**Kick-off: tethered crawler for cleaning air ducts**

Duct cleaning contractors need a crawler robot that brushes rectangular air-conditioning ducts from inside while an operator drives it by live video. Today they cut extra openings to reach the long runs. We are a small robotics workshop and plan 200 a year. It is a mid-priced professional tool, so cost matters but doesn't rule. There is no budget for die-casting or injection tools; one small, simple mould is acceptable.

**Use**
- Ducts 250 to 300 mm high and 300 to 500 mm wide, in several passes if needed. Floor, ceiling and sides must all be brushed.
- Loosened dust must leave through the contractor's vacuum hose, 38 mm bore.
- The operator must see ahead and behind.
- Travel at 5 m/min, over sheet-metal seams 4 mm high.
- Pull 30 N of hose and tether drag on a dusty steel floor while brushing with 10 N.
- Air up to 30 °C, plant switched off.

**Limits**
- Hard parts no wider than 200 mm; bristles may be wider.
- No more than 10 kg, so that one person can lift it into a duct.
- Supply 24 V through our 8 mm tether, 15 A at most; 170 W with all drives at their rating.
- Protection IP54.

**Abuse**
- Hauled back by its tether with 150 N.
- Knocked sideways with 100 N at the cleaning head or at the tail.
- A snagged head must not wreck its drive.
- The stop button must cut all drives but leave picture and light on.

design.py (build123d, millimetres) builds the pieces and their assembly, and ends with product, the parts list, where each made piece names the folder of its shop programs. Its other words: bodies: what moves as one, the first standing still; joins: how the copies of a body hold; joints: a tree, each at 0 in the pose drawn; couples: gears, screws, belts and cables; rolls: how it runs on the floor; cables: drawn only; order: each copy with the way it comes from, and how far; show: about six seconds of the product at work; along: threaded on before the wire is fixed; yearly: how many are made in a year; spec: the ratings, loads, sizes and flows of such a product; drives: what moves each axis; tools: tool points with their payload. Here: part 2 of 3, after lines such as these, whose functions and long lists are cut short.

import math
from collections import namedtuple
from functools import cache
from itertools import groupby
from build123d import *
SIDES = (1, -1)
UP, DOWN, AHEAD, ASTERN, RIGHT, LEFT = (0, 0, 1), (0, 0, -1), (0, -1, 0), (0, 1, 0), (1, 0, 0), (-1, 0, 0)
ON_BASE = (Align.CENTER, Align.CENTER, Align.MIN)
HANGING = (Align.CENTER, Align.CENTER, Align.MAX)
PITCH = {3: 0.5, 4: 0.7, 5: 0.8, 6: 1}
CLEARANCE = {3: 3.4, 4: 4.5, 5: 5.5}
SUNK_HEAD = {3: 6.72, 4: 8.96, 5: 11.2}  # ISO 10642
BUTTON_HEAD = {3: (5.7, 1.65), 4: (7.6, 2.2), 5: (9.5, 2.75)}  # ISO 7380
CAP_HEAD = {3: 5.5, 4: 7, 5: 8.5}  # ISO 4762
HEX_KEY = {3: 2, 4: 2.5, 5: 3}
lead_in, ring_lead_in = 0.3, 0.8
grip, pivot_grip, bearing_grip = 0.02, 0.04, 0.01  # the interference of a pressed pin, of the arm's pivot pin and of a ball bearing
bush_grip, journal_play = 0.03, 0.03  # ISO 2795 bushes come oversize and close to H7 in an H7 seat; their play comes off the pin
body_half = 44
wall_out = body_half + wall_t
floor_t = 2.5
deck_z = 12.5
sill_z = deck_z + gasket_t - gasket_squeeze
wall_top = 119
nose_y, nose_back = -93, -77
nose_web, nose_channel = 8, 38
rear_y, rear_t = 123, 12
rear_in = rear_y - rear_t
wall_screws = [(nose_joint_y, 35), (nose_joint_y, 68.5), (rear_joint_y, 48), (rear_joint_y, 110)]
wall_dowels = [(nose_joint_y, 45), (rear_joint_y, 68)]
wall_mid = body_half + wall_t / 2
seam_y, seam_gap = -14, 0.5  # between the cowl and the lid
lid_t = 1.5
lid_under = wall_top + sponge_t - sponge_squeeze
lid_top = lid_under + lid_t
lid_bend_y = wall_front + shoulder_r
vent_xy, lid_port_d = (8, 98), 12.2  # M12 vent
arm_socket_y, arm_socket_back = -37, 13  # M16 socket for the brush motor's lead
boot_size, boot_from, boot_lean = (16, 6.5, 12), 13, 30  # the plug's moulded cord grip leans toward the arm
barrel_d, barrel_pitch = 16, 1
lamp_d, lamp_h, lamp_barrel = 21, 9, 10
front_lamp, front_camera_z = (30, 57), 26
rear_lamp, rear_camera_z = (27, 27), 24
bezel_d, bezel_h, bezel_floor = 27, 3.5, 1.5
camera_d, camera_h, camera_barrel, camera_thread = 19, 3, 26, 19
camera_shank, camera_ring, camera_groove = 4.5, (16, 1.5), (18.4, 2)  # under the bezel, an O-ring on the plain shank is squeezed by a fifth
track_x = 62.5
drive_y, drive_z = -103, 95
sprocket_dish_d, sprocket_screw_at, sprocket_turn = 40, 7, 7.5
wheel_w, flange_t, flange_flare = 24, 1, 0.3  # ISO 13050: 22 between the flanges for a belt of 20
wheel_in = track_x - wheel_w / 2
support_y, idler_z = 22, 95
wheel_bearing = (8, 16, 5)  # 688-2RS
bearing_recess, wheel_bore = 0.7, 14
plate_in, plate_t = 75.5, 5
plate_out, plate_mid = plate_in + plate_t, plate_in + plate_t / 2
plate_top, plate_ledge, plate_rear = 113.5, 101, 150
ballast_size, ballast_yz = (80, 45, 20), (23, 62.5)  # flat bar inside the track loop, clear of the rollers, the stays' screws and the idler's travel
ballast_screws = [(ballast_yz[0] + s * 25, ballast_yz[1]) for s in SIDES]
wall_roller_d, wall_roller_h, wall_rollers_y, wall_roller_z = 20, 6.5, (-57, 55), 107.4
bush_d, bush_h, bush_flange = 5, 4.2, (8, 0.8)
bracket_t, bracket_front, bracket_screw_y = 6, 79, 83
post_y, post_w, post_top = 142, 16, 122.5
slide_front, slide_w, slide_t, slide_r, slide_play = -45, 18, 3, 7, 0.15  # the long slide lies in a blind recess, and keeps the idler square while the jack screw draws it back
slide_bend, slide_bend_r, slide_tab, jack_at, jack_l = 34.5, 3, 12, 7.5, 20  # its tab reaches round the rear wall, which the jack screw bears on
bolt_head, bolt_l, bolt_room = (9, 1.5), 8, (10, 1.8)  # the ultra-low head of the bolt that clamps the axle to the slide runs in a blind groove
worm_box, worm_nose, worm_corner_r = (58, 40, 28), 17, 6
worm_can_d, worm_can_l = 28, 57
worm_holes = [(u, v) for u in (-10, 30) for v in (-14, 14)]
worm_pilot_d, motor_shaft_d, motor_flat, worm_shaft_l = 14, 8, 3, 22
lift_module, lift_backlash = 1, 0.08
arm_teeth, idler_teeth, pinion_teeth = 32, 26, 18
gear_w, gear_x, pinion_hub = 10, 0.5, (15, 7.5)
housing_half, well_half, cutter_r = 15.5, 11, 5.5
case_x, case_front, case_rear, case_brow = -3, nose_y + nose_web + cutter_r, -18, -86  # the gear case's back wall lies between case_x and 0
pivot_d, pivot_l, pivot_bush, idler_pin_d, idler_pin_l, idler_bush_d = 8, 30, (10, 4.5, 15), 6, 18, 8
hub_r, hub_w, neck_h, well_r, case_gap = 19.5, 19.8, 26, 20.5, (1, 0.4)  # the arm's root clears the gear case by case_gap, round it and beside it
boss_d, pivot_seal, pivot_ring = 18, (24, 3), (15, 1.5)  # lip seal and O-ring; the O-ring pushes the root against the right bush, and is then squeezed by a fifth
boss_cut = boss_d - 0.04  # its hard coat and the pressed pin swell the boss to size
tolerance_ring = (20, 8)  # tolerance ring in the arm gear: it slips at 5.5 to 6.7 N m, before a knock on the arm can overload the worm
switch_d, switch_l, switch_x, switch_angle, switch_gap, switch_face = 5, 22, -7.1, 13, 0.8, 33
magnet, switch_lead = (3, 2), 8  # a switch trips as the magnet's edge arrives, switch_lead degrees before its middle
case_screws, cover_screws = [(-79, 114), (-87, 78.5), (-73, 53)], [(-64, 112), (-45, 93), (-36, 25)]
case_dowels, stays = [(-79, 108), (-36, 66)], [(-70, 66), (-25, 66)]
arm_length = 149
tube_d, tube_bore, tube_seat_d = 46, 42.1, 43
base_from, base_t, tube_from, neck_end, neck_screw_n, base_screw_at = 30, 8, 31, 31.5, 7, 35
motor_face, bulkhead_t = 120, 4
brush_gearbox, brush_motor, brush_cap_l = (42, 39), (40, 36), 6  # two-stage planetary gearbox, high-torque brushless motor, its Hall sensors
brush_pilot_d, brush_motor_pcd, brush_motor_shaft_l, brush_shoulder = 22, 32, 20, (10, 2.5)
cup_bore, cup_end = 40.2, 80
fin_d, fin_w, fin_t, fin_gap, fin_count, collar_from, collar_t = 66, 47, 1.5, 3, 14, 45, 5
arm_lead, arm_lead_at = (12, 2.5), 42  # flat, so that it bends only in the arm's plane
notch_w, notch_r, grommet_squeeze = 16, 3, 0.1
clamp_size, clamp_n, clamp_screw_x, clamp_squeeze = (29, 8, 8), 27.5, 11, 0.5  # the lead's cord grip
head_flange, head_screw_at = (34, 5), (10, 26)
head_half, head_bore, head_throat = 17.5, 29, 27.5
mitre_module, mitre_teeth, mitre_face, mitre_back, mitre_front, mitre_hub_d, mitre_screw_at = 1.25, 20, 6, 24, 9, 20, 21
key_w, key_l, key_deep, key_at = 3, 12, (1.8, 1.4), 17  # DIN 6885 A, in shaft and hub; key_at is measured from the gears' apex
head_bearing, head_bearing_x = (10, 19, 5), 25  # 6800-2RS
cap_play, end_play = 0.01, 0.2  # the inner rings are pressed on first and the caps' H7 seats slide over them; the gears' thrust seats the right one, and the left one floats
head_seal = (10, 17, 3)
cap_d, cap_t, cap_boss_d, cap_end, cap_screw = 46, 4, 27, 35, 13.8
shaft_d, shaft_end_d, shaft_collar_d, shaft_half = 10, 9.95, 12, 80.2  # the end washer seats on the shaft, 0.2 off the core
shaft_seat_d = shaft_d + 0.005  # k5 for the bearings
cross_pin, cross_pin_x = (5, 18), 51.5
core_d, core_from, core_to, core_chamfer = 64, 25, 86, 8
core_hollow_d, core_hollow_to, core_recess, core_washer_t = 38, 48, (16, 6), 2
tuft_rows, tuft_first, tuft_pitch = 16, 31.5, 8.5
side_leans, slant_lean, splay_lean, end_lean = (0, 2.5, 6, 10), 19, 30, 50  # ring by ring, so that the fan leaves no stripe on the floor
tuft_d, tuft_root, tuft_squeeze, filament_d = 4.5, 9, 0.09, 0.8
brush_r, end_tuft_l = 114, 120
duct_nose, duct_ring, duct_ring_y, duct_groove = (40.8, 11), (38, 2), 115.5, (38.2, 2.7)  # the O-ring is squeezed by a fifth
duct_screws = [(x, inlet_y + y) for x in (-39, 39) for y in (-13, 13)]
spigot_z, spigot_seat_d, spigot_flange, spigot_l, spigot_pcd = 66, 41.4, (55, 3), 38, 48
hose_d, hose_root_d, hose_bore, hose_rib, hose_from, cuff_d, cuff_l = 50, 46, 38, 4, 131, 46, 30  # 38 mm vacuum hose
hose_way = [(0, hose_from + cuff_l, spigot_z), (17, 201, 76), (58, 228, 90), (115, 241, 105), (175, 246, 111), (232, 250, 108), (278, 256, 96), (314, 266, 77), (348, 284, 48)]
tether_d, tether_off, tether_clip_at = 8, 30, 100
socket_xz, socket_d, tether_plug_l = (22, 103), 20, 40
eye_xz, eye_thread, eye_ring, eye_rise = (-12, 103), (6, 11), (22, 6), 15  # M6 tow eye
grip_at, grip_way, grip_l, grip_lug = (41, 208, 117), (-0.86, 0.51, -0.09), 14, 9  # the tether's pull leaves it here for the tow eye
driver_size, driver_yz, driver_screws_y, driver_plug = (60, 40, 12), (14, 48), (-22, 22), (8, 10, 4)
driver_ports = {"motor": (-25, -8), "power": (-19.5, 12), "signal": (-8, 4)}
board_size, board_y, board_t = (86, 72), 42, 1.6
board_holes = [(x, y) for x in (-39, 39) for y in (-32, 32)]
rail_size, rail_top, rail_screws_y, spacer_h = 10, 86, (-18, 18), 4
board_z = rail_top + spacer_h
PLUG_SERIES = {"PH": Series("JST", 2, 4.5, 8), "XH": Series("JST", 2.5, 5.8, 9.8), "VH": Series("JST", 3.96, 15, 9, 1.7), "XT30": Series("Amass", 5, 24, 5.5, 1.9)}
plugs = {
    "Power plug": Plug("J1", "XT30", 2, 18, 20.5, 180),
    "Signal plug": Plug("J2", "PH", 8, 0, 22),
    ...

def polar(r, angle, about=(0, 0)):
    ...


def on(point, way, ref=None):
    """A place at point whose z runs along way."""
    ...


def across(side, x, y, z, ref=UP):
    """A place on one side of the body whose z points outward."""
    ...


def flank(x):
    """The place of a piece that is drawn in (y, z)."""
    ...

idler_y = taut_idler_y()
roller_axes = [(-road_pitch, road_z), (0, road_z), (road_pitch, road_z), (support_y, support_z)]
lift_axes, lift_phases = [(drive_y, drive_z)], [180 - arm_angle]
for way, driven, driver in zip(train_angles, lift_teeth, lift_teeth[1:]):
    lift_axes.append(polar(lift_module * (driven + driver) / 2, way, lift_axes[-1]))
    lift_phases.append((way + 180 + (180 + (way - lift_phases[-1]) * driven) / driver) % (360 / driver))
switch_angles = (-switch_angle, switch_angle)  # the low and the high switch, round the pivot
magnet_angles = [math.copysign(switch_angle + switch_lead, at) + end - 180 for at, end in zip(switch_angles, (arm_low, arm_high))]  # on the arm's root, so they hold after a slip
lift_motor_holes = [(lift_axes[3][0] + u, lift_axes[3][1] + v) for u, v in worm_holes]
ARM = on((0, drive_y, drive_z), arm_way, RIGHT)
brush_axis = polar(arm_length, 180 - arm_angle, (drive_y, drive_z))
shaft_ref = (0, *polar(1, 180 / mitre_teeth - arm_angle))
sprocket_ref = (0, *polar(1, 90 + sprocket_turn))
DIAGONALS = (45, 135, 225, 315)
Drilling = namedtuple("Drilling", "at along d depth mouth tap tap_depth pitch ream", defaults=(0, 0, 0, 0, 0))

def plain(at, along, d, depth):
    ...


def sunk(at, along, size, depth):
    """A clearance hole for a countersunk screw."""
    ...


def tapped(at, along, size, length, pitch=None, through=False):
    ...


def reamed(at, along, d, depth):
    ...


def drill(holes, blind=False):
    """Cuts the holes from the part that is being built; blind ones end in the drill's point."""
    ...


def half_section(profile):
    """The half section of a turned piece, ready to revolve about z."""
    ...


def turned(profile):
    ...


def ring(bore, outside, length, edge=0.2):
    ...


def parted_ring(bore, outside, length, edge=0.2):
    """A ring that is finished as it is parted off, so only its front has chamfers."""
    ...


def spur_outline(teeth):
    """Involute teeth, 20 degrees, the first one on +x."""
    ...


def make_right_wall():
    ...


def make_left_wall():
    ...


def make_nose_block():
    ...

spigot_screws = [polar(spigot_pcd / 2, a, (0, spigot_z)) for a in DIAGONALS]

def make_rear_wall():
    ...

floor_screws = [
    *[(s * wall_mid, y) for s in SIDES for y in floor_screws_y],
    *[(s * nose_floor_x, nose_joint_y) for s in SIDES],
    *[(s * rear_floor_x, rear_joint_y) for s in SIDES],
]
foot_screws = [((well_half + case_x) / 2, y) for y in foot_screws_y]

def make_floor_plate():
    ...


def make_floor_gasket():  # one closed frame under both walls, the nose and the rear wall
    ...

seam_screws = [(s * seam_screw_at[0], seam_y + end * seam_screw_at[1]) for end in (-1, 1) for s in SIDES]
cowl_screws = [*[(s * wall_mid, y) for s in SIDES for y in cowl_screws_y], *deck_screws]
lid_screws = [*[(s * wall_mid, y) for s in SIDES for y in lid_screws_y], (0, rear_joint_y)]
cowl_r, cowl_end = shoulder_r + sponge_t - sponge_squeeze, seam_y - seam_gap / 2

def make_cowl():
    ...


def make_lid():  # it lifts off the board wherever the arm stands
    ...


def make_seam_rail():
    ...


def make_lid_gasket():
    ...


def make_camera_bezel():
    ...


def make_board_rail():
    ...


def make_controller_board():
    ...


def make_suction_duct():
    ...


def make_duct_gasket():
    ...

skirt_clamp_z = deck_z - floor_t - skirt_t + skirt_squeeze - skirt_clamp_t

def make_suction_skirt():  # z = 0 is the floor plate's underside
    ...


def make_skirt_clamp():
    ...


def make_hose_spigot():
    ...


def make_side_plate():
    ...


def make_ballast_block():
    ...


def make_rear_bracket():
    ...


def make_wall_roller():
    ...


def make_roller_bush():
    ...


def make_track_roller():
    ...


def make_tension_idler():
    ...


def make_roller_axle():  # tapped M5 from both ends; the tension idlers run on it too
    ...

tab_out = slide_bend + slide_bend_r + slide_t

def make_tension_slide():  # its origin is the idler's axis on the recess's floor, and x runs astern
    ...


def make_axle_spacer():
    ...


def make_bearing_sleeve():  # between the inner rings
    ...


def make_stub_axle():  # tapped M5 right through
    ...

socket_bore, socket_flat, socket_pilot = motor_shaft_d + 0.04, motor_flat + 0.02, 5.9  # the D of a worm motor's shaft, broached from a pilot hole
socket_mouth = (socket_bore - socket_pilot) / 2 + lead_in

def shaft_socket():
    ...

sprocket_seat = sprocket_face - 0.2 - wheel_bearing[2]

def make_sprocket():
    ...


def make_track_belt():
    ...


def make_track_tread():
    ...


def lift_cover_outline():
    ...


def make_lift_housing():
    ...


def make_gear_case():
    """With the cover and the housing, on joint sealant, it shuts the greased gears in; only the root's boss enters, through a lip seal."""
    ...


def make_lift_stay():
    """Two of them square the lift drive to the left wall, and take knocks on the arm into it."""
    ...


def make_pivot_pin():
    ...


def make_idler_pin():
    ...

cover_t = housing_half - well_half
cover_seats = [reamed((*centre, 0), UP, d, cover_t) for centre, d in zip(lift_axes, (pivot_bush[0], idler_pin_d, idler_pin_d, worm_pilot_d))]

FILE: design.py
cover_motor_holes = [sunk((*centre, 0), UP, 4, cover_t) for centre in lift_motor_holes]
cover_screw_holes = [sunk((*centre, cover_t), DOWN, 3, cover_t) for centre in case_screws + cover_screws]


def make_lift_cover():
    with BuildPart() as cover:
        extrude(lift_cover_outline(), cover_t)
        drill(cover_seats + cover_motor_holes + cover_screw_holes)
    return cover.part


def gear_blank(teeth, bore, width):
    return ring(bore, lift_module * (teeth + 2), width, lead_in)


def toothed(blank, teeth, width, holes=()):
    """The gears are cut from bar that comes hardened and tempered."""
    with BuildPart() as gear:
        revolve(half_section(blank), Axis.Z)
        with BuildSketch():
            Circle(lift_module * teeth)
            add(spur_outline(teeth), mode=Mode.SUBTRACT)
        extrude(amount=width, mode=Mode.SUBTRACT)
        drill(holes)
    return gear.part


arm_gear_w = hub_w / 2 - gear_x
arm_gear_blank = [*gear_blank(arm_teeth, tolerance_ring[0], arm_gear_w)[:3], (boss_d + 0.05, arm_gear_w, 0.2), (boss_d + 0.05, tolerance_ring[1]), (tolerance_ring[0], tolerance_ring[1])]
lift_idler_blank = gear_blank(idler_teeth, idler_bush_d, gear_w)
pinion_blank = [(socket_pilot, -pinion_hub[1], socket_mouth), (pinion_hub[0], -pinion_hub[1], lead_in), (pinion_hub[0], 0), *gear_blank(pinion_teeth, socket_pilot, gear_w)[1:3], (socket_pilot, gear_w, socket_mouth)]
pinion_holes = [Drilling((pinion_hub[0] / 2, 0, -pinion_hub[1] / 2), LEFT, 3.3, 5.5, 0, 4, 5.5, 0.7)]


def make_arm_gear():
    return toothed(arm_gear_blank, arm_teeth, arm_gear_w)


def make_lift_idler():
    return toothed(lift_idler_blank, idler_teeth, gear_w)


def make_lift_pinion():
    with BuildPart() as pinion:
        add(toothed(pinion_blank, pinion_teeth, gear_w, pinion_holes))
        extrude(shaft_socket(), gear_w, both=True, mode=Mode.SUBTRACT)
    return pinion.part


# ---------------------------------------------------------------- arm and brush head


def root_outline():
    """The arm's root; its x runs along the arm."""
    with BuildSketch() as outline:
        Circle(hub_r)
        Rectangle(neck_end, neck_h, align=(Align.MIN, Align.CENTER))
        fillet(outline.vertices().filter_by_position(Axis.X, 5, hub_r), 6)
    return outline.sketch


root_room_r, root_disc = well_r + case_gap[0], case_x - case_gap[1]
root_face_holes = [reamed((0, 0, hub_w / 2), DOWN, pivot_d, hub_w)]
root_end_holes = [tapped((neck_end, s * neck_screw_n, 0), LEFT, 5, 14, through=True) for s in SIDES]
root_magnet_holes = [plain((*polar(hub_r, a), switch_x), (*polar(-1, a), 0), magnet[0] + 0.1, magnet[1] + 0.2) for a in magnet_angles]


def make_arm_root():
    with BuildPart() as root:
        extrude(root_outline(), hub_w / 2, both=True)
        with BuildSketch(Plane.XY.offset(root_disc)):
            Circle(root_room_r)
            Circle(boss_cut / 2, mode=Mode.SUBTRACT)
        extrude(amount=hub_w, mode=Mode.SUBTRACT)
        chamfer(root.edges().group_by(Axis.Z)[-1].filter_by(GeomType.CIRCLE).sort_by(SortBy.RADIUS)[0], lead_in)
        drill(root_face_holes + root_end_holes)
        drill(root_magnet_holes, blind=True)
    return root.part


def lead_window(start, end, squeeze=0):
    """A window for the motor's lead between two places along the arm; it lies in the arm's middle plane and faces its top."""
    with BuildSketch(Plane((0, 0, (start + end) / 2), x_dir=UP, z_dir=ASTERN)) as window:
        RectangleRounded(end - start + 2 * squeeze, notch_w + 2 * squeeze, notch_r)
    return window.sketch


cup_floor, cup_d, base_key_w = base_from + base_t, tube_seat_d - 0.05, hub_w + 0.1
base_profile = [(0, base_from), (tube_d, base_from, 0.2), (tube_d, tube_from), (cup_d, tube_from), (cup_d, cup_end, lead_in), (cup_bore, cup_end, lead_in), (cup_bore, cup_floor), (0, cup_floor)]
base_neck_holes = [sunk((0, s * neck_screw_n, cup_floor), DOWN, 5, base_t) for s in SIDES]
base_tube_holes = [tapped((*polar(cup_d / 2, a), base_screw_at), (*polar(-1, a), 0), 3, 7.5)._replace(mouth=0) for a in DIAGONALS]
cup_slot, tube_notch = (cup_floor, cup_end + notch_w), (tube_from - notch_w, collar_from)


def make_arm_base():  # its cup reaches round the motor, and is slotted for the lead
    with BuildPart() as base:
        revolve(half_section(base_profile), Axis.Z)
        with Locations((0, 0, neck_end)):
            Box(base_key_w, fin_d, base_t, align=HANGING, mode=Mode.SUBTRACT)
        extrude(lead_window(*cup_slot), tube_d, mode=Mode.SUBTRACT)
        drill(base_neck_holes)
        drill(base_tube_holes, blind=True)
    return base.part


tube_end, fin_pitch, first_gap = motor_face + bulkhead_t, fin_t + fin_gap, collar_from + collar_t
tube_profile = [(tube_seat_d, tube_from, lead_in), (tube_d, tube_from, 0.2), (tube_d, collar_from), (fin_d, collar_from, lead_in), (fin_d, tube_end, lead_in), (brush_pilot_d + 0.05, tube_end),
                (brush_pilot_d + 0.05, motor_face), (tube_bore, motor_face), (tube_bore, cup_end + 1.5), (tube_seat_d, cup_end + 0.5)]
brush_motor_screws = [polar(brush_motor_pcd / 2, a) for a in DIAGONALS]
head_screws = [(u * head_screw_at[0], v * head_screw_at[1]) for u in SIDES for v in SIDES]
head_dowels = [(0, s * head_screw_at[1]) for s in SIDES]
tube_motor_holes = [sunk((*centre, tube_end), DOWN, 3, bulkhead_t) for centre in brush_motor_screws]
tube_head_holes = [tapped((*centre, tube_end), DOWN, 3, tube_end - first_gap - fin_count * fin_pitch - fin_gap, through=True) for centre in head_screws]
tube_dowel_holes = [reamed((*centre, tube_end), DOWN, 3.05, 5) for centre in head_dowels]
tube_clamp_holes = [tapped((s * clamp_screw_x, clamp_n, collar_from), UP, 3, collar_t, through=True) for s in SIDES]
tube_base_holes = [plain((*polar(tube_d / 2, a), base_screw_at), (*polar(-1, a), 0), CLEARANCE[3], 3) for a in DIAGONALS]


def make_arm_tube():  # the motor goes in from the pivot's end, its lead sliding along the notch, and is screwed to the bulkhead
    with BuildPart() as tube:
        revolve(half_section(tube_profile), Axis.Z)
        with Locations(*[(0, 0, first_gap + k * fin_pitch) for k in range(fin_count + 1)]):
            add(make_washer(tube_d, 2 * fin_d, fin_gap), mode=Mode.SUBTRACT)
        Box(fin_w, 2 * fin_d, 2 * arm_length, mode=Mode.INTERSECT)
        extrude(lead_window(*tube_notch), tube_d, mode=Mode.SUBTRACT)
        drill(tube_motor_holes + tube_head_holes + tube_clamp_holes + tube_base_holes)
        drill(tube_dowel_holes, blind=True)
    return tube.part


grommet_neck = 2 * (collar_from - arm_lead_at)
clamp_channel = (notch_w + 0.4, grommet_neck - clamp_squeeze)
clamp_holes = [plain((s * clamp_screw_x, 0, -clamp_size[2]), UP, CLEARANCE[3], clamp_size[2]) for s in SIDES]


def make_lead_clamp():  # its feet seat on the tube's collar, and its bridge squeezes the grommet's neck onto the lead
    with BuildPart() as clamp:
        Box(*clamp_size, align=HANGING)
        Box(clamp_channel[0], clamp_size[1], clamp_channel[1], align=HANGING, mode=Mode.SUBTRACT)
        drill(clamp_holes)
    return clamp.part


head_back = tube_end - arm_length
head_neck = head_back + head_flange[1]
cap_screws = [(u * cap_screw, v * cap_screw) for u in SIDES for v in SIDES]
head_cap_holes = [tapped((s * head_half, n, a), (-s, 0, 0), 3, 7) for s in SIDES for n, a in cap_screws]
head_dowel_holes = [reamed((*centre, head_back), UP, 3 - grip, head_flange[1]) for centre in head_dowels]
head_flange_holes = [plain((*centre, head_neck), DOWN, CLEARANCE[3], head_flange[1]) for centre in head_screws]


def head_flange_outline():
    with BuildSketch() as outline:
        Circle(fin_d / 2)
        Rectangle(head_flange[0], fin_d, mode=Mode.INTERSECT)
        fillet(outline.vertices().filter_by(lambda v: abs(v.X) > 1), 3)
    return outline.sketch


def make_head_housing():
    """Its origin is where the arm's axis crosses the brush shaft; its flange is dowelled and bolted to the tube's end, on joint sealant."""
    with BuildPart() as head:
        with BuildSketch(Plane.XY.offset(head_neck)):
            RectangleRounded(2 * head_half, 2 * head_half, 0.5)
        extrude(amount=head_half - head_neck)
        extrude(Plane.XY.offset(head_back) * head_flange_outline(), head_flange[1])
        drill([plain((head_half, 0, 0), LEFT, head_bore, 2 * head_half), plain((0, 0, head_back), UP, head_throat, -head_back), *head_flange_holes, *head_dowel_holes])
        drill(head_cap_holes, blind=True)
    return head.part


bearing_end = head_bearing_x + head_bearing[2]
cap_spigot = head_half - 3
cap_profile = [(24, cap_spigot, lead_in), (head_bore - 0.04, cap_spigot, lead_in), (head_bore - 0.04, head_half), (cap_d, head_half, 0.3), (cap_d, head_half + cap_t, 0.8), (cap_boss_d, head_half + cap_t),
               (cap_boss_d, cap_end, 1), (shaft_d + 1, cap_end), (shaft_d + 1, bearing_end + 0.5 + head_seal[2]), (head_seal[1], bearing_end + 0.5 + head_seal[2]), (head_seal[1], bearing_end, lead_in),
               (head_bearing[1] + cap_play, bearing_end), (head_bearing[1] + cap_play, head_bearing_x - 1, 0.5), (22, head_bearing_x - 1), (22, head_half + 1), (24, head_half)]
cap_holes = [plain((u, v, head_half + cap_t), DOWN, CLEARANCE[3], cap_t) for u, v in cap_screws]


def make_bearing_cap():
    with BuildPart() as cap:
        revolve(half_section(cap_profile), Axis.Z)
        drill(cap_holes)
    return cap.part


def keyway(d, at):
    """The bed of a key in a shaft of diameter d along z; it faces +x."""
    with BuildSketch(Plane((d / 2 - key_deep[0], 0, at), x_dir=UP, z_dir=RIGHT)) as bed:
        SlotOverall(key_l, key_w)
    return bed.sketch


shaft_shoulder = head_bearing_x - end_play
shaft_profile = [(0, -shaft_half), (shaft_end_d, -shaft_half, 0.6), (shaft_end_d, -cap_end - 2), (shaft_seat_d, -cap_end - 1), (shaft_seat_d, -shaft_shoulder), (shaft_collar_d, -shaft_shoulder, 0.2),
                 (shaft_collar_d, mitre_front, 0.2), (shaft_seat_d, mitre_front), (shaft_seat_d, cap_end + 1), (shaft_end_d, cap_end + 2), (shaft_end_d, shaft_half, 0.6), (0, shaft_half)]
shaft_end_holes = [tapped((0, 0, s * shaft_half), (0, 0, -s), 5, 9.5) for s in SIDES]
shaft_pin_holes = [Drilling((shaft_d / 2, 0, s * cross_pin_x), LEFT, cross_pin[0] - 0.2, shaft_d, ream=cross_pin[0] - grip) for s in SIDES]


def make_brush_shaft():
    with BuildPart() as shaft:
        revolve(half_section(shaft_profile), Axis.Z)
        extrude(keyway(shaft_d, key_at), key_w, mode=Mode.SUBTRACT)
        drill(shaft_end_holes, blind=True)
        drill(shaft_pin_holes)
    return shaft.part


gear_spacer_profile = parted_ring(shaft_d + 0.1, 12.8, head_bearing_x - mitre_back, 0.1)  # the right bearing is pressed home on it


def make_gear_spacer():
    return turned(gear_spacer_profile)


pinion_spacer_profile = parted_ring(motor_shaft_d + 0.1, 12, arm_length - mitre_back - motor_face - brush_shoulder[1], 0.1)  # sets the mesh, and takes the teeth's thrust to the shaft's shoulder


def make_pinion_spacer():
    return turned(pinion_spacer_profile)


core_profile = [(core_hollow_d, core_from, 0.8), (core_d, core_from, 1), (core_d, core_to, core_chamfer), (core_recess[0], core_to, 0.5), (core_recess[0], core_to - core_recess[1]),
                (shaft_d, core_to - core_recess[1]), (shaft_d, core_hollow_to, 0.5), (core_hollow_d, core_hollow_to)]
core_slot = (cross_pin[1] + 3.4, cross_pin[0] + 0.2, cross_pin_x + cross_pin[0] / 2)  # length, width, floor


def tuft_seat(r, z, angle, lean):
    """Where a tuft stands on the core: z along the tuft, x round the core."""
    return Rot(0, 0, angle) * on((r, 0, z), (math.cos(math.radians(lean)), 0, math.sin(math.radians(lean))), ASTERN)


def tuft_ring(k, lean):
    """The seats of the core's k-th ring; a leaning root stands out until its rim is clear of the core."""
    return [tuft_seat(core_d / 2, tuft_first + k * tuft_pitch, a, lean) * Pos(0, 0, tuft_d / 2 * math.tan(math.radians(lean))) for a in row_angles]


row_angles = [k * 360 / tuft_rows for k in range(tuft_rows)]
tuft_seats = {
    "Side tuft": [seat * Rot(0, 0, 180 * (k % 2)) for k, lean in enumerate(side_leans) for seat in tuft_ring(k, lean)],
    "Slant tuft": tuft_ring(len(side_leans), slant_lean),
    "Splay tuft": tuft_ring(len(side_leans) + 1, splay_lean),
    "End tuft": [tuft_seat((core_d - core_chamfer) / 2, core_to - core_chamfer / 2, a + 180 / tuft_rows, end_lean) for a in row_angles],
}
tuft_holes = [plain(tuple((seat * Pos(0, 0, 0.5)).position), tuple(-Plane(seat).z_dir), tuft_d, tuft_root + 0.5) for seats in tuft_seats.values() for seat in seats]  # each tuft is driven onto its hole's floor


def make_brush_core():
    with BuildPart() as core:
        revolve(half_section(core_profile), Axis.Z)
        with BuildSketch(Plane.XY.offset(core_hollow_to)):
            SlotOverall(*core_slot[:2])
        extrude(amount=core_slot[2] - core_hollow_to, mode=Mode.SUBTRACT)
        drill(tuft_holes, blind=True)
    return core.part


# ---------------------------------------------------------------- bought parts


def tuft(seat, fan_round, fan_along):  # straight filaments, all tufts of a ring alike
    """Nineteen nylon filaments that fan out of an anchored root by so many degrees, trimmed to the brush's radius."""
    spots = [(0, 0), *[polar(r, a + 14 + turn) for r, turn in ((0.9, 0), (1.56, 30), (1.8, 0)) for a in range(0, 360, 60)]]
    with BuildPart() as bundle:
        Cylinder((tuft_d + tuft_squeeze) / 2, tuft_root, align=HANGING)
        filaments = []
        for k, (u, v) in enumerate(spots):
            way = Vector(u / 1.8 * math.tan(math.radians(fan_round)), v / 1.8 * math.tan(math.radians(fan_along)), 1).normalized()
            outward = Vector(Plane(seat).from_local_coords(way) - seat.position).dot(Vector(seat.position.X, seat.position.Y).normalized())
            length = min((brush_r - math.hypot(seat.position.X, seat.position.Y)) / outward, end_tuft_l)
            foot = Plane((u, v, 0), x_dir=RIGHT, z_dir=UP)
            filaments.append(Solid.extrude(foot * Face(Wire.make_polygon([polar(filament_d / 2, a + 25 * k) for a in range(0, 360, 72)])), way * (length - k * 7 % 5 * 1.5 - 1)))
        add(filaments)
    return bundle.part


def make_side_tuft():
    return tuft(tuft_seats["Side tuft"][0], 14, 3.2)


def make_slant_tuft():
    return tuft(tuft_seats["Slant tuft"][0], 13, 6.5)


def make_splay_tuft():
    return tuft(tuft_seats["Splay tuft"][0], 12, 7)


def make_end_tuft():
    return tuft(tuft_seats["End tuft"][0], 8, 13)


def hex_socket(size, top, depth):
    with BuildSketch(Plane.XY.offset(top)) as socket:
        RegularPolygon(size / 2, 6, major_radius=False)
    return Solid.extrude(socket.sketch.face(), (0, 0, -depth))


@cache
def make_screw(standard, d, length):
    shank = [(0, -length), (d, -length, 0.1 * d)]
    if standard == "ISO10642":
        head, top, key = [(d, (d - SUNK_HEAD[d]) / 2), (SUNK_HEAD[d], 0), (0, 0)], 0, HEX_KEY[d]
    elif standard == "ISO4762":
        head, top, key = [(d, 0), (CAP_HEAD[d], 0), (CAP_HEAD[d], d, 0.1 * d), (0, d)], d, HEX_KEY[d + 1] if d < 5 else 4
    elif standard == "ultra-low":
        across_head, top = bolt_head
        head, key = [(d, 0), (across_head, 0), (across_head, top, 0.3), (0, top)], HEX_KEY[d]
    elif standard == "ISO4026":
        head, top, key = [(d, 0), (0, 0)], 0, d / 2
    else:
        across_head, top = BUTTON_HEAD[d]
        head, key = [(d, 0), (across_head, 0), (across_head, top), (0, top)], HEX_KEY[d]
    with BuildPart() as screw:
        revolve(half_section(shank + head), Axis.Z)
        if standard == "ISO7380":
            fillet(screw.edges().sort_by(Axis.Z)[-1], 0.85 * top)
        add(hex_socket(key, top, 0.45 * d), mode=Mode.SUBTRACT)
    return screw.part


def make_dowel(d, length):
    return turned([(0, 0), (d, 0, 0.1 * d), (d, length, 0.1 * d), (0, length)])


def make_washer(bore, outside, t):
    return turned([(bore, 0), (outside, 0), (outside, t), (bore, t)])


def make_inner_ring(size, shoulder):
    return turned([(size[0], 0, 0.25), (shoulder, 0), (shoulder, size[2]), (size[0], size[2], 0.25)])


def make_outer_ring(size, shoulder):
    _, d, w = size
    return turned([(shoulder + 0.2, 0.3), (d - 2.4, 0.3), (d - 2.4, 0), (d, 0, 0.25), (d, w, 0.25), (d - 2.4, w), (d - 2.4, w - 0.3), (shoulder + 0.2, w - 0.3)])


def make_lip_seal(bore, outside, w):
    return turned([(bore + 1.5, 0), (outside, 0, 0.3), (outside, w, 0.3), (outside - 1.6, w), (outside - 1.6, 1), (bore + 2, 1), (bore + 1.6, w - 0.5), (bore, w - 1), (bore, w - 1.5)])


def make_pivot_bush():
    d, length, flange_d = pivot_bush
    return turned([(pivot_d, -1, lead_in), (flange_d, -1), (flange_d, 0), (d + bush_grip, 0), (d + bush_grip, length, lead_in), (pivot_d, length)])


def make_tolerance_ring():
    return turned(ring(boss_cut - 0.06, tolerance_ring[0] + 0.06, tolerance_ring[1]))


worm_taps = [tapped((u, v, 0), DOWN, 4, 8) for u, v in worm_holes]


def make_worm_motor():
    """The face that is bolted down lies on z = 0, the motor points along +x."""
    length, height, thick = worm_box
    with BuildPart() as motor:
        with BuildSketch():
            with Locations((length / 2 - worm_nose, 0)):
                RectangleRounded(length, height, worm_corner_r)
        extrude(amount=-thick)
        Cylinder(worm_pilot_d / 2 - 0.03, 1.8, align=ON_BASE)
        with Locations(on((length - worm_nose, 0, -thick / 2), RIGHT)):
            Cylinder(worm_can_d / 2 - 0.2, worm_can_l, align=ON_BASE)
        chamfer(motor.edges().sort_by(Axis.X)[-1], 1.5)
        drill([plain((0, 0, 1.8), DOWN, motor_shaft_d + 0.06, thick - 2.2)])
        drill(worm_taps, blind=True)
    return motor.part


def make_motor_shaft(length, inside, flat):
    """The output of a gearmotor: its flat faces +x."""
    with BuildPart() as shaft:
        revolve(half_section([(0, -inside), (motor_shaft_d, -inside), (motor_shaft_d, length, 0.5), (0, length)]), Axis.Z)
        with Locations((motor_flat, 0, length)):
            Box(motor_shaft_d, motor_shaft_d, flat, align=(Align.MIN, Align.CENTER, Align.MAX), mode=Mode.SUBTRACT)
    return shaft.part


brush_motor_taps = [tapped((*centre, 0), DOWN, 3, 8) for centre in brush_motor_screws]


def make_brush_motor():
    (gear_d, gear_l), (motor_d, motor_l), bore = brush_gearbox, brush_motor, brush_shoulder[0] + 0.06
    cap = -gear_l - motor_l
    with BuildPart() as motor:
        revolve(half_section([(0, cap - brush_cap_l), (motor_d, cap - brush_cap_l, 0.5), (motor_d, cap - 0.3), (motor_d - 0.6, cap), (motor_d, cap + 0.3), (motor_d, -gear_l), (gear_d, -gear_l, 0.5),
                              (gear_d, 0, 0.5), (brush_pilot_d, 0), (brush_pilot_d, 2, 0.3), (bore, 2), (bore, -16.1), (0, -16.1)]), Axis.Z)
        drill(brush_motor_taps, blind=True)
    return motor.part


motor_key_at = arm_length - key_at - motor_face


def make_brush_motor_shaft():
    with BuildPart() as shaft:
        revolve(half_section([(0, -16), (brush_shoulder[0], -16), brush_shoulder, (motor_shaft_d, brush_shoulder[1]), (motor_shaft_d, brush_motor_shaft_l, 0.5), (0, brush_motor_shaft_l)]), Axis.Z)
        extrude(keyway(motor_shaft_d, motor_key_at), key_w, mode=Mode.SUBTRACT)
    return shaft.part


def make_key():
    with BuildPart() as key:
        with BuildSketch():
            SlotOverall(key_l - 0.2, key_w)
        extrude(amount=key_w)
    return key.part


def make_lead_grommet():
    """Its foot is shut in between the tube's notch and the base's slot, under the clamp that squeezes its neck."""
    with BuildPart() as grommet:
        extrude(lead_window(cup_floor, collar_from, grommet_squeeze), clamp_n - clamp_size[1] / 2)
        extrude(lead_window(collar_from - grommet_neck, collar_from, grommet_squeeze), fin_d / 2)
        Cylinder(cup_bore / 2, 2 * arm_length, mode=Mode.SUBTRACT)
        with BuildSketch(Plane((0, 0, arm_lead_at), x_dir=RIGHT, z_dir=ASTERN)):
            SlotOverall(*arm_lead)
        extrude(amount=fin_d, mode=Mode.SUBTRACT)
    return grommet.part


driver_taps = [tapped((y, 0, 0), UP, 3, 6) for y in driver_screws_y]


def make_brush_driver():
    """Its base lies on the left wall, which cools it; its three keyed plugs face inward."""
    with BuildPart() as driver:
        with BuildSketch():
            RectangleRounded(*driver_size[:2], 2)
        extrude(amount=driver_size[2])
        with Locations(*[(u, v, driver_size[2]) for u, v in driver_ports.values()]):
            Box(*driver_plug, align=ON_BASE)
        drill(driver_taps, blind=True)
    return driver.part


def mitre_tap(bore):
    return [Drilling((mitre_hub_d / 2, 0, mitre_screw_at), LEFT, 2.5, (mitre_hub_d - bore) / 2, 0, 3, (mitre_hub_d - bore) / 2, PITCH[3])]


def make_mitre_gear(bore, first_tooth=0):
    """The cone's apex is the origin; keyway and set screw lie on +x."""
    cone = mitre_module * mitre_teeth / math.sqrt(2)
    toe, back = (cone - mitre_face) / cone, Plane(Vector(1, 0, 1) * cone / math.sqrt(2), x_dir=(1, 0, -1), z_dir=(1, 0, 1))
    flank_points = [(-1.4 * mitre_module, 0.86 * mitre_module), (0, 0.74 * mitre_module), (0.95 * mitre_module, 0.3 * mitre_module)]
    near, far = flank_points, [(u, -v) for u, v in flank_points]
    heel = back * Wire([Edge.make_three_point_arc(*near), Edge.make_line(near[2], far[2]), Edge.make_three_point_arc(*far), Edge.make_line(far[0], near[0])])
    tooth = Solid.make_loft([heel, heel.transform_geometry(Matrix([[toe, 0, 0, 0], [0, toe, 0, 0], [0, 0, toe, 0], [0, 0, 0, 1]]))], ruled=True)
    root = back.from_local_coords((-1.2 * mitre_module, 0, 0))
    with BuildPart() as gear:
        revolve(half_section([(bore, mitre_front), (2 * root.X * toe - 1, mitre_front), (2 * root.X * toe * 0.99, root.Z * toe * 0.99), (2 * root.X * 1.01, root.Z * 1.01),
                         (mitre_hub_d, root.Z + 1.6), (mitre_hub_d, mitre_back, 0.5), (bore, mitre_back, lead_in)]), Axis.Z)
        with PolarLocations(0, mitre_teeth, first_tooth):
            add(tooth)
        Box(bore / 2 + key_deep[1], key_w + 0.02, mitre_back, align=(Align.MIN, Align.CENTER, Align.MIN), mode=Mode.SUBTRACT)
        drill(mitre_tap(bore))
    return gear.part


def make_lamp():
    return turned([(0, -lamp_barrel), (barrel_d, -lamp_barrel, 0.5), (barrel_d, 0), (lamp_d, 0), (lamp_d, lamp_h, 0.5), (lamp_d - 3, lamp_h), (lamp_d - 3, lamp_h - 1.5), (lamp_d - 5, lamp_h - 1.5), (5, 2), (3, 2), (3, 3, 0.8), (0, 3)])


def make_lamp_lens():
    return turned([(0, lamp_h - 1.5), (lamp_d - 3.05, lamp_h - 1.5), (lamp_d - 3.05, lamp_h), (0, lamp_h)])


def make_camera():
    return turned([(0, -camera_barrel), (barrel_d - 2, -camera_barrel, 1), (barrel_d - 2, -camera_thread - 1), (barrel_d, -camera_thread), (barrel_d, 0), (camera_d, 0), (camera_d, camera_h, 0.5), (14, camera_h), (12, 1), (12, -1), (0, -1)])


def make_camera_lens():
    with BuildPart() as lens:
        with Locations((0, 0, -1)):
            Cylinder(6, 3.5, align=ON_BASE)
        fillet(lens.edges().sort_by(Axis.Z)[-1], 2.4)
    return lens.part


def hex_bodied(profile, across_flats, z, height):
    with BuildPart() as fitting:
        revolve(half_section(profile), Axis.Z)
        with BuildSketch(Plane.XY.offset(z)):
            RegularPolygon(across_flats / 2, 6, major_radius=False)
            Circle(profile[0][0] / 2 + 0.5, mode=Mode.SUBTRACT)
        extrude(amount=height)
    return fitting.part


def make_arm_socket():
    return turned([(0, -arm_socket_back), (13, -arm_socket_back, 1), (13, -7), (barrel_d, -7, 0.5), (barrel_d, 0), (20, 0), (20, 3, 0.5), (14, 3), (14, 10, 0.5), (11, 10), (11, 4), (0, 4)])


boot_place = on((0, 0, boot_from), (0, *polar(1, 90 + boot_lean)), RIGHT)


def make_arm_plug():
    with BuildPart() as plug:
        revolve(half_section([(0, 4), (10.9, 4), (10.9, 10), (14, 10), (14, 4), (18, 4, 0.5), (18, boot_from, 0.5), (16.5, boot_from), (16.5, 18, 3), (0, 18)]), Axis.Z)
        with BuildSketch(Plane(boot_place)):
            SlotOverall(*boot_size[:2])
        extrude(amount=boot_size[2])
    return plug.part


def make_vent():
    return hex_bodied([(5, -6), (12, -6), (12, 2), (13, 2), (13, 6.5, 1.5), (0, 6.5), (0, 1), (5, 1)], 14, 0, 2.5)


def make_locknut():
    return hex_bodied([(12, 0), (14, 0), (14, 3), (12, 3)], 15, 0, 3)


def make_camera_nut():
    return hex_bodied([(barrel_d, 0), (barrel_d + 1.5, 0), (barrel_d + 1.5, 3), (barrel_d, 3)], 18, 0, 3)


def make_switch_nut():
    return hex_bodied([(switch_d, 0), (switch_d + 1.5, 0), (switch_d + 1.5, 2.5), (switch_d, 2.5)], 7, 0, 2.5)


def make_jack_nut():
    return hex_bodied([(4, 0), (6, 0), (6, 3.2), (4, 3.2)], 7, 0, 3.2)


def make_hall_switch():
    return turned([(0, 0), (switch_d, 0, 0.4), (switch_d, switch_l, 0.4), (0, switch_l)])

def make_tether_socket():
    return turned([(0, -18), (16, -18, 1), (16, -rear_t), (socket_d, -rear_t, 0.5), (socket_d, 0), (24, 0), (24, 3, 0.5), (18, 3), (18, 12, 0.5), (14, 12), (14, 4), (0, 4)])


def make_tether_plug():
    return turned([(0, 4), (13.9, 4), (13.9, 12), (18, 12), (18, 4), (22, 4, 0.5), (22, 17, 1), (18, 17), (18, 30), (13, 34), (13, tether_plug_l, 1), (0, tether_plug_l)])


def make_tow_eye():
    d, length = eye_thread
    with BuildPart() as eye:
        revolve(half_section([(0, -length), (d, -length, 0.6), (d, 0), (17, 0), (17, 3), (13, 5), (0, 5)]), Axis.Z)
        with Locations(on((0, 0, eye_rise), ASTERN, UP)):
            Torus(eye_ring[0] / 2, eye_ring[1] / 2)
    return eye.part


def make_tether_grip():
    """A clamp sleeve with a lug for the lanyard."""
    with BuildPart() as sleeve:
        Cylinder(tether_d / 2 + 2, grip_l)
        with Locations((grip_lug, 0, 0)):
            Box(8, 3, 8)
            Cylinder(1.5, 3, rotation=(90, 0, 0), mode=Mode.SUBTRACT)
        Cylinder(tether_d / 2, grip_l, mode=Mode.SUBTRACT)
    return sleeve.part


def make_plug(name):
    """A keyed header with its plug in it."""
    plug = plugs[name]
    _, pitch, depth, height, sideways = PLUG_SERIES[plug.series]
    with BuildPart() as body:
        with Locations((0, 1.5 - depth / 2 if sideways else 0, 0)):
            Box(pitch * (plug.pins - 1) + 4, depth, height, align=ON_BASE)
        with Locations((0, -depth / 2, height - 1.5)):
            Box(pitch, 8 if sideways else 1.2, 3 if sideways else 1.5, align=ON_BASE)  # latch or key
    return body.part


@cache
def hose_line():
    return Edge.make_spline([Vector(p) for p in hose_way], [Vector(ASTERN), Vector(0.66, 0.38, -0.65)])


def hose_section(s, d):
    line = hose_line()
    way = line.tangent_at(s / line.length)
    return Wire.make_circle(d / 2, Plane(line.position_at(s / line.length), x_dir=way.cross(Vector(UP)), z_dir=way))


def make_hose():
    steps = int(hose_line().length / hose_rib) * 2
    cuff = lambda d: Wire.make_circle(d / 2, Plane((0, hose_from, spigot_z), x_dir=RIGHT, z_dir=ASTERN))
    ribs = [cuff(cuff_d), *[hose_section(k * hose_rib / 2, hose_d if k % 2 else hose_root_d) for k in range(steps + 1)]]
    bore = [cuff(hose_bore), *[hose_section(k * steps * hose_rib / 40, hose_bore) for k in range(21)]]
    skins = [Face.make_surface_from_curves(a.edge(), b.edge()) for rings in (ribs, bore) for a, b in zip(rings, rings[1:])]
    with BuildPart() as hose:
        add(Solid(Shell(skins + [Face(ribs[end], [bore[end]]) for end in (0, -1)])).fix())
    return hose.part


def make_hose_clamp(d):
    with BuildPart() as clamp:
        revolve(half_section([(d, -4.5), (d + 1.4, -4.5), (d + 1.4, 4.5), (d, 4.5)]), Axis.Z)
        with Locations(on((d / 2 + 4.2, -8, 0), ASTERN)):
            Cylinder(4, 16, align=ON_BASE)
            with Locations((0, 0, 16)):
                add(hex_socket(7, 4, 4))
    return clamp.part


def beside_hose(s):
    """A place on the hose's axis, s from its cuff: z along it, x toward the tether on its far side."""
    way = hose_line().tangent_at(s / hose_line().length)
    return on(hose_line().position_at(s / hose_line().length), way, Vector(UP).cross(way))


def make_tether_clip():
    with BuildPart() as clip:
        with BuildSketch():
            Circle(hose_d / 2 + 0.8)
            with Locations((tether_off, 0)):
                Circle(tether_d / 2 + 1)
                Circle(tether_d / 2 + 0.2, mode=Mode.SUBTRACT)
            Circle(hose_d / 2 + 0.05, mode=Mode.SUBTRACT)
        extrude(amount=4.5, both=True)
    return clip.part


# ---------------------------------------------------------------- where the copies stand

wheel_axes = roller_axes + [(idler_y, idler_z)]
wheel_bearings_x = (wheel_in + bearing_recess, wheel_in + wheel_w - bearing_recess - wheel_bearing[2])
track_bearings = [place for s in SIDES for place in (*[across(s, x, y, z) for y, z in wheel_axes for x in wheel_bearings_x], across(s, wheel_in + sprocket_seat, drive_y, drive_z))]
sprocket_places = [across(s, wheel_in, drive_y, drive_z, sprocket_ref) for s in SIDES]
wall_roller_feet = [(s * plate_mid, y, z) for s in SIDES for y, z in (*[(y, wall_roller_z) for y in wall_rollers_y], (post_y, post_top))]
bush_top = bush_h + bush_flange[1]
lamp_places = [on((s * x, y, z), way) for (x, z), y, way in ((front_lamp, nose_y, AHEAD), (rear_lamp, rear_y, ASTERN)) for s in SIDES]
bezel_places = [on((0, nose_y, front_camera_z), AHEAD), on((0, rear_y, rear_camera_z), ASTERN)]
camera_places = [place * Pos(0, 0, bezel_floor) for place in bezel_places]
slide_places = [across(s, wall_out - slide_t, idler_y, idler_z, ASTERN) for s in SIDES]
jack_x = wall_out - slide_t - jack_at
socket_place = on((socket_xz[0], rear_y, socket_xz[1]), ASTERN)
lift_gears = [flank(0) * Pos(*centre) * Rot(0, 0, phase) for centre, phase in zip(lift_axes, lift_phases)]
lift_output = lift_gears[3] * Pos(0, 0, housing_half) * Rot(180, 0, 0)
HEAD = ARM * Pos(0, 0, arm_length)
PINION = HEAD * Rot(0, 0, DIAGONALS[0]) * Rot(180, 0, 0)
MOTOR = ARM * Pos(0, 0, motor_face)
MOTOR_SHAFT = MOTOR * Rot(0, 0, DIAGONALS[0])
switch_at = lambda r, a: on((switch_x, *polar(r, a, lift_axes[0])), (0, *polar(1, a)), RIGHT)
magnet_places = [lift_gears[0] * on(h.at, h.along) * Pos(0, 0, h.depth - magnet[1]) for h in root_magnet_holes]
arm_socket_place = Pos(0, arm_socket_y, lid_top)
driver_place = on((-body_half, *driver_yz), RIGHT, ASTERN)
grip_place = on(grip_at, grip_way, Vector(UP).cross(Vector(grip_way)))
cap_places = [HEAD * on((0, 0, 0), (s, 0, 0), DOWN) for s in SIDES]
head_bearing_places = [place * Pos(0, 0, x) for place, x in zip(cap_places, (head_bearing_x, shaft_shoulder))]
CLAMP = ARM * Pos(0, clamp_n, collar_from)
core_places = [across(s, 0, *brush_axis, shaft_ref) for s in SIDES]
plug_places = {name: Pos(p.x, board_y + p.y, board_z + board_t) * Rot(0, 0, p.turn) for name, p in plugs.items()}
tuft_places = {name: [core * seat for core in core_places for seat in seats] for name, seats in tuft_seats.items()}

# Screws by their job: standard, diameter, length. All have a locking patch, since the whole robot shakes.
SCREWS = {
    "Wall screw": ("ISO10642", 4, 12), "Track motor screw": ("ISO10642", 4, 12), "Rail screw": ("ISO10642", 3, 12), "Axle screw": ("ISO10642", 5, 12),
    "Floor screw": ("ISO7380", 3, 8), "Duct screw": ("ISO7380", 3, 12), "Foot screw": ("ISO7380", 4, 10), "Board screw": ("ISO4762", 3, 12),
    "Lid screw": ("ISO7380", 3, 8), "Cowl screw": ("ISO7380", 3, 8), "Seam screw": ("ISO7380", 3, 6),
    "Spigot screw": ("ISO4762", 3, 10), "Plate screw": ("ISO7380", 5, 12), "Stub screw": ("ISO7380", 5, 10), "Ballast screw": ("ISO7380", 5, 12), "Jack screw": ("ISO4026", 4, jack_l), "Clamp screw": ("ISO4762", 3, 12),
    "Sprocket set screw": ("ISO4026", 4, 10), "Roller screw": ("ISO7380", 3, 12), "Post screw": ("ISO7380", 3, 35), "Bracket screw": ("ISO7380", 3, 20),
    "Cover screw": ("ISO10642", 3, 10), "Lift motor screw": ("ISO10642", 4, 10), "Pinion set screw": ("ISO4026", 4, 5), "Case screw": ("ISO10642", 3, 30),
    "Neck screw": ("ISO10642", 5, 16), "Brush motor screw": ("ISO10642", 3, 10), "Head screw": ("ISO4762", 3, 12), "Cap screw": ("ISO4762", 3, 10),
    "Mitre set screw": ("ISO4026", 3, 4), "Core screw": ("ISO7380", 5, 10), "Base screw": ("ISO7380", 3, 8), "Stay screw": ("ISO4762", 5, 60), "Driver screw": ("ISO10642", 3, 10),
}


def screws(name, places):
    return [place * make_screw(*SCREWS[name]) for place in places]


def each(piece, places):
    return [place * piece for place in places]


def heads(frame, holes):
    """The places of the screws that sit in a piece's holes."""
    return [frame * on(h.at, -Vector(h.along)) for h in holes]


if __name__ == "__main__":
    assembly = Compound(children=[
        Location() * make_nose_block(),  # Nose block-1
        Location() * make_rear_wall(),  # Rear wall-1
        flank(body_half) * make_right_wall(),  # Right wall-1
        flank(-body_half) * make_left_wall(),  # Left wall-1
        Pos(0, 0, deck_z - floor_t) * make_floor_plate(),  # Floor plate-1
        Pos(0, 0, deck_z) * make_floor_gasket(),  # Floor gasket-1
        Pos(0, 0, wall_top) * make_lid_gasket(),  # Lid gasket-1
        Pos(0, 0, lid_under) * make_cowl(),  # Cowl-1
        Pos(0, 0, lid_under) * make_lid(),  # Lid-1
        Pos(0, seam_y, wall_top) * make_seam_rail(),  # Seam rail-1
        *each(make_dowel(4, 12), [across(s, body_half - 7, y, z) for s in SIDES for y, z in wall_dowels]),  # Wall dowel
        *screws("Wall screw", [across(s, wall_out, y, z) for s in SIDES for y, z in wall_screws]),  # Wall screw
        *screws("Floor screw", [on((x, y, deck_z - floor_t), DOWN) for x, y in floor_screws]),  # Floor screw
        *screws("Lid screw", [Pos(x, y, lid_top) for x, y in lid_screws]),  # Lid screw
        *screws("Cowl screw", [Pos(x, y, lid_top) for x, y in cowl_screws] + [on((s * wall_mid, lid_bend_y - cowl_r - lid_t, drive_z), AHEAD) for s in SIDES]),  # Cowl screw
        *screws("Seam screw", [Pos(x, y, lid_top) for x, y in seam_screws]),  # Seam screw
        arm_socket_place * make_arm_socket(),  # Arm socket-1
        arm_socket_place * make_arm_plug(),  # Arm plug-1
        on((0, arm_socket_y, lid_under), DOWN, RIGHT) * make_camera_nut(),  # Socket nut-1
        Pos(*vent_xy, lid_top) * make_vent(),  # Vent-1
        on((*vent_xy, lid_under), DOWN) * make_locknut(),  # Locknut-1
        *each(make_lamp(), lamp_places),  # Lamp
        *each(make_lamp_lens(), lamp_places),  # Lamp lens
        *each(Torus(sum(camera_ring) / 2, camera_ring[1] / 2), [place * Pos(0, 0, -camera_groove[1] / 2) for place in bezel_places]),  # Camera O-ring
        *each(make_camera_bezel(), bezel_places),  # Camera bezel
        *each(make_camera(), camera_places),  # Camera
        *each(make_camera_lens(), camera_places),  # Camera lens
        *each(make_camera_nut(), [on((0, nose_y + nose_web, front_camera_z), ASTERN, RIGHT), on((0, rear_in, rear_camera_z), AHEAD, RIGHT)]),  # Camera nut
        socket_place * make_tether_socket(),  # Tether socket-1
        socket_place * make_tether_plug(),  # Tether plug-1
        on((eye_xz[0], rear_y, eye_xz[1]), ASTERN, RIGHT) * make_tow_eye(),  # Tow eye-1
        grip_place * make_tether_grip(),  # Tether grip-1
        Pos(0, 0, deck_z) * make_duct_gasket(),  # Duct gasket-1
        Location() * make_suction_duct(),  # Suction duct-1
        *each(turned([(3, -4), (4, -4), (4, 0), (3, 0)]), [on((x, y, sill_z), DOWN) for x, y in duct_screws]),  # Duct insert
        Pos(0, 0, deck_z - floor_t) * make_suction_skirt(),  # Suction skirt-1
        Pos(0, 0, skirt_clamp_z) * make_skirt_clamp(),  # Skirt clamp-1
        *screws("Duct screw", [on((x, y, skirt_clamp_z), DOWN) for x, y in duct_screws]),  # Duct screw
        on((0, duct_ring_y, spigot_z), ASTERN) * Torus(sum(duct_ring) / 2, duct_ring[1] / 2),  # Duct O-ring-1
        on((0, rear_y, spigot_z), ASTERN, RIGHT) * make_hose_spigot(),  # Hose spigot-1
        *screws("Spigot screw", [on((x, rear_y + spigot_flange[1], z), ASTERN) for x, z in spigot_screws]),  # Spigot screw
        Location() * make_hose(),  # Hose-1
        on((0, hose_from + cuff_l / 2, spigot_z), ASTERN, LEFT) * make_hose_clamp(cuff_d),  # Hose clamp-1
        beside_hose(tether_clip_at) * make_tether_clip(),  # Tether clip-1
        *each(make_board_rail(), [on((s * (body_half - rail_size / 2), board_y, rail_top - rail_size / 2), UP, (s, 0, 0)) for s in SIDES]),  # Board rail
        *screws("Rail screw", [across(s, wall_out, board_y + y, rail_top - rail_size / 2) for s in SIDES for y in rail_screws_y]),  # Rail screw
        *each(make_washer(3.2, 6, spacer_h), [Pos(x, board_y + y, rail_top) for x, y in board_holes]),  # Board spacer
        Pos(0, board_y, board_z) * make_controller_board(),  # Controller board-1
        *screws("Board screw", [Pos(x, board_y + y, board_z + board_t) for x, y in board_holes]),  # Board screw
        plug_places["Power plug"] * make_plug("Power plug"),  # Power plug-1
        plug_places["Signal plug"] * make_plug("Signal plug"),  # Signal plug-1
        plug_places["Right track plug"] * make_plug("Right track plug"),  # Right track plug-1
        plug_places["Left track plug"] * make_plug("Left track plug"),  # Left track plug-1
        plug_places["Lift plug"] * make_plug("Lift plug"),  # Lift plug-1
        plug_places["Brush plug"] * make_plug("Brush plug"),  # Brush plug-1
        plug_places["Brush signal plug"] * make_plug("Brush signal plug"),  # Brush signal plug-1
        plug_places["Low limit plug"] * make_plug("Low limit plug"),  # Low limit plug-1
        plug_places["High limit plug"] * make_plug("High limit plug"),  # High limit plug-1
        plug_places["Front camera plug"] * make_plug("Front camera plug"),  # Front camera plug-1
        plug_places["Rear camera plug"] * make_plug("Rear camera plug"),  # Rear camera plug-1
        plug_places["Front right lamp plug"] * make_plug("Front right lamp plug"),  # Front right lamp plug-1
        plug_places["Front left lamp plug"] * make_plug("Front left lamp plug"),  # Front left lamp plug-1
        plug_places["Rear right lamp plug"] * make_plug("Rear right lamp plug"),  # Rear right lamp plug-1
        plug_places["Rear left lamp plug"] * make_plug("Rear left lamp plug"),  # Rear left lamp plug-1
        driver_place * make_brush_driver(),  # Brush driver-1
        *screws("Driver screw", [across(-1, wall_out, driver_yz[0] + y, driver_yz[1]) for y in driver_screws_y]),  # Driver screw
        *each(make_worm_motor(), [across(s, body_half, drive_y, drive_z, ASTERN) for s in SIDES]),  # Track motor
        *each(make_motor_shaft(worm_shaft_l, 24, 16), [across(s, body_half, drive_y, drive_z, sprocket_ref) for s in SIDES]),  # Track motor shaft
        *screws("Track motor screw", [across(s, wall_out, drive_y + u, drive_z + v) for s in SIDES for u, v in worm_holes]),  # Track motor screw
        *each(make_lip_seal(motor_shaft_d, worm_pilot_d, 4), [across(s, wall_out - 4, drive_y, drive_z) for s in SIDES]),  # Drive seal
        *each(make_sprocket(), sprocket_places),  # Sprocket
        *screws("Sprocket set screw", [place * on((motor_flat + 10, 0, sprocket_screw_at), RIGHT) for place in sprocket_places]),  # Sprocket set screw
        *each(make_stub_axle(), [across(s, plate_in, drive_y, drive_z) for s in SIDES]),  # Stub axle
        *each(make_washer(5.3, 10, 1), [across(s, plate_out, drive_y, drive_z) for s in SIDES]),  # Stub washer
        *screws("Stub screw", [across(s, plate_out + 1, drive_y, drive_z) for s in SIDES]),  # Stub screw
        *each(make_roller_axle(), [across(s, wall_out, y, z) for s in SIDES for y, z in wheel_axes]),  # Roller axle
        *screws("Axle screw", [on((s * body_half, y, z), (-s, 0, 0)) for s in SIDES for y, z in roller_axes]),  # Axle screw
        *each(make_track_roller(), [across(s, wheel_in, y, z) for s in SIDES for y, z in roller_axes]),  # Track roller
        *each(make_tension_slide(), slide_places),  # Tension slide
        *each(make_tension_idler(), [across(s, wheel_in, idler_y, idler_z) for s in SIDES]),  # Tension idler
        *each(make_screw("ultra-low", 5, bolt_l), [place * Rot(180, 0, 0) for place in slide_places]),  # Tension bolt
        *screws("Jack screw", [on((s * jack_x, rear_y + jack_l, idler_z), ASTERN) for s in SIDES]),  # Jack screw
        *each(make_jack_nut(), [on((s * jack_x, idler_y + tab_out, idler_z), ASTERN, UP) for s in SIDES]),  # Jack nut
        *each(make_inner_ring(wheel_bearing, 10.6), track_bearings),  # Wheel bearing inner
        *each(make_outer_ring(wheel_bearing, 10.6), track_bearings),  # Wheel bearing outer
        *each(make_axle_spacer(), [across(s, wheel_bearings_x[1] + wheel_bearing[2], y, z) for s in SIDES for y, z in wheel_axes]),  # Axle spacer
        *each(make_bearing_sleeve(), [across(s, wheel_bearings_x[0] + wheel_bearing[2], y, z) for s in SIDES for y, z in wheel_axes]),  # Bearing sleeve
        *each(make_track_belt(), [flank(s * track_x) for s in SIDES]),  # Track belt
        *each(make_track_tread(), [flank(s * track_x) for s in SIDES]),  # Track tread
        *each(make_side_plate(), [flank(s * plate_mid - plate_t / 2) for s in SIDES]),  # Side plate
        *each(make_ballast_block(), [across(s, plate_in - ballast_size[2], *ballast_yz, ASTERN) for s in SIDES]),  # Ballast block
        *screws("Ballast screw", [across(s, plate_out, y, z) for s in SIDES for y, z in ballast_screws]),  # Ballast screw
        *screws("Plate screw", [across(s, plate_out, y, z) for s in SIDES for y, z in wheel_axes]),  # Plate screw
        *each(make_rear_bracket(), [flank(s * plate_mid - bracket_t / 2) for s in SIDES]),  # Rear bracket
        *screws("Bracket screw", [Pos(s * plate_mid, bracket_screw_y, plate_top) for s in SIDES]),  # Bracket screw
        *each(make_wall_roller(), [Pos(x, y, z + 0.1) for x, y, z in wall_roller_feet]),  # Wall roller
        *each(make_roller_bush(), [Pos(foot) for foot in wall_roller_feet]),  # Roller bush
        *screws("Roller screw", [Pos(x, y, z + bush_top) for x, y, z in wall_roller_feet if y != post_y]),  # Roller screw
        *screws("Post screw", [Pos(x, y, z + bush_top) for x, y, z in wall_roller_feet if y == post_y]),  # Post screw
        flank(0) * make_lift_housing(),  # Lift housing-1
        flank(0) * make_gear_case(),  # Gear case-1
        flank(well_half) * make_lift_cover(),  # Lift cover-1
        *each(make_dowel(3, 10), [across(1, case_x - 5, *centre) for centre in case_dowels]),  # Case dowel
        *screws("Case screw", heads(flank(well_half), cover_screw_holes[:len(case_screws)])),  # Case screw
        *screws("Cover screw", heads(flank(well_half), cover_screw_holes[len(case_screws):])),  # Cover screw
        *each(make_lift_stay(), [across(1, -body_half, *centre) for centre in stays]),  # Lift stay
        *each(make_washer(5.3, 15, core_washer_t), [across(-1, wall_out, *centre) for centre in stays]),  # Stay washer
        *screws("Stay screw", [across(-1, wall_out + core_washer_t, *centre) for centre in stays]),  # Stay screw
        across(-1, 0, drive_y, drive_z) * make_lip_seal(boss_cut, *pivot_seal),  # Pivot seal-1
        across(-1, (well_half + hub_w / 2) / 2, drive_y, drive_z) * Torus(sum(pivot_ring) / 2, pivot_ring[1] / 2),  # Pivot O-ring-1
        *screws("Foot screw", [on((x, y, deck_z - floor_t), DOWN) for x, y in foot_screws]),  # Foot screw
        *each(make_pivot_bush(), [across(s, well_half, drive_y, drive_z) for s in SIDES]),  # Pivot bush
        across(-1, -housing_half, *lift_axes[3], ASTERN) * make_worm_motor(),  # Lift motor-1
        lift_output * make_motor_shaft(worm_shaft_l, 24, 18),  # Lift motor shaft-1
        *screws("Lift motor screw", heads(flank(well_half), cover_motor_holes)),  # Lift motor screw
        lift_gears[3] * Pos(0, 0, gear_x) * make_lift_pinion(),  # Lift pinion-1
        *screws("Pinion set screw", [lift_gears[3] * on((motor_flat + 5, 0, gear_x - pinion_hub[1] / 2), RIGHT)]),  # Pinion set screw
        *each(make_idler_pin(), [across(1, 0, *centre) for centre in lift_axes[1:3]]),  # Idler pin
        *each(make_lift_idler(), [place * Pos(0, 0, gear_x) for place in lift_gears[1:3]]),  # Lift idler
        *each(turned(ring(idler_pin_d, idler_bush_d + bush_grip, gear_w)), [place * Pos(0, 0, gear_x) for place in lift_gears[1:3]]),  # Idler bush
        *each(make_dowel(*magnet), magnet_places),  # Limit magnet
        *each(make_hall_switch(), [switch_at(hub_r + switch_gap, a) for a in switch_angles]),  # Limit switch
        *each(make_switch_nut(), [switch_at(switch_face, a) * Rot(0, 0, 30) for a in switch_angles]),  # Switch nut
        lift_gears[0] * make_arm_root(),  # Arm root-1
        lift_gears[0] * Pos(0, 0, gear_x) * make_arm_gear(),  # Arm gear-1
        lift_gears[0] * Pos(0, 0, gear_x) * make_tolerance_ring(),  # Tolerance ring-1
        lift_gears[0] * make_pivot_pin(),  # Pivot pin-1
        ARM * make_arm_base(),  # Arm base-1
        *screws("Neck screw", heads(ARM, base_neck_holes)),  # Neck screw
        ARM * make_arm_tube(),  # Arm tube-1
        *screws("Base screw", heads(ARM, tube_base_holes)),  # Base screw
        ARM * make_lead_grommet(),  # Lead grommet-1
        CLAMP * make_lead_clamp(),  # Lead clamp-1
        *screws("Clamp screw", heads(CLAMP, clamp_holes)),  # Clamp screw
        MOTOR * make_brush_motor(),  # Brush motor-1
        MOTOR_SHAFT * make_brush_motor_shaft(),  # Brush motor shaft-1
        MOTOR * Pos(0, 0, brush_shoulder[1]) * make_pinion_spacer(),  # Pinion spacer-1
        *each(make_key(), [place * on((d / 2 - key_deep[0], 0, at), RIGHT, UP) for place, d, at in ((MOTOR_SHAFT, motor_shaft_d, motor_key_at), (core_places[0], shaft_d, key_at))]),  # Key
        *screws("Brush motor screw", heads(ARM, tube_motor_holes)),  # Brush motor screw
        HEAD * make_head_housing(),  # Head housing-1
        *each(make_dowel(3, 8), [HEAD * Pos(*centre, head_back - 3.5) for centre in head_dowels]),  # Head dowel
        *screws("Head screw", heads(HEAD, head_flange_holes)),  # Head screw
        *each(make_bearing_cap(), cap_places),  # Bearing cap
        *screws("Cap screw", [head for place in cap_places for head in heads(place, cap_holes)]),  # Cap screw
        *each(make_inner_ring(head_bearing, 12.9), head_bearing_places),  # Head bearing inner
        *each(make_outer_ring(head_bearing, 12.9), head_bearing_places),  # Head bearing outer
        *each(make_lip_seal(*head_seal), [place * Pos(0, 0, bearing_end + 0.5) for place in cap_places]),  # Head seal
        PINION * make_mitre_gear(motor_shaft_d, DIAGONALS[0]),  # Motor mitre gear-1
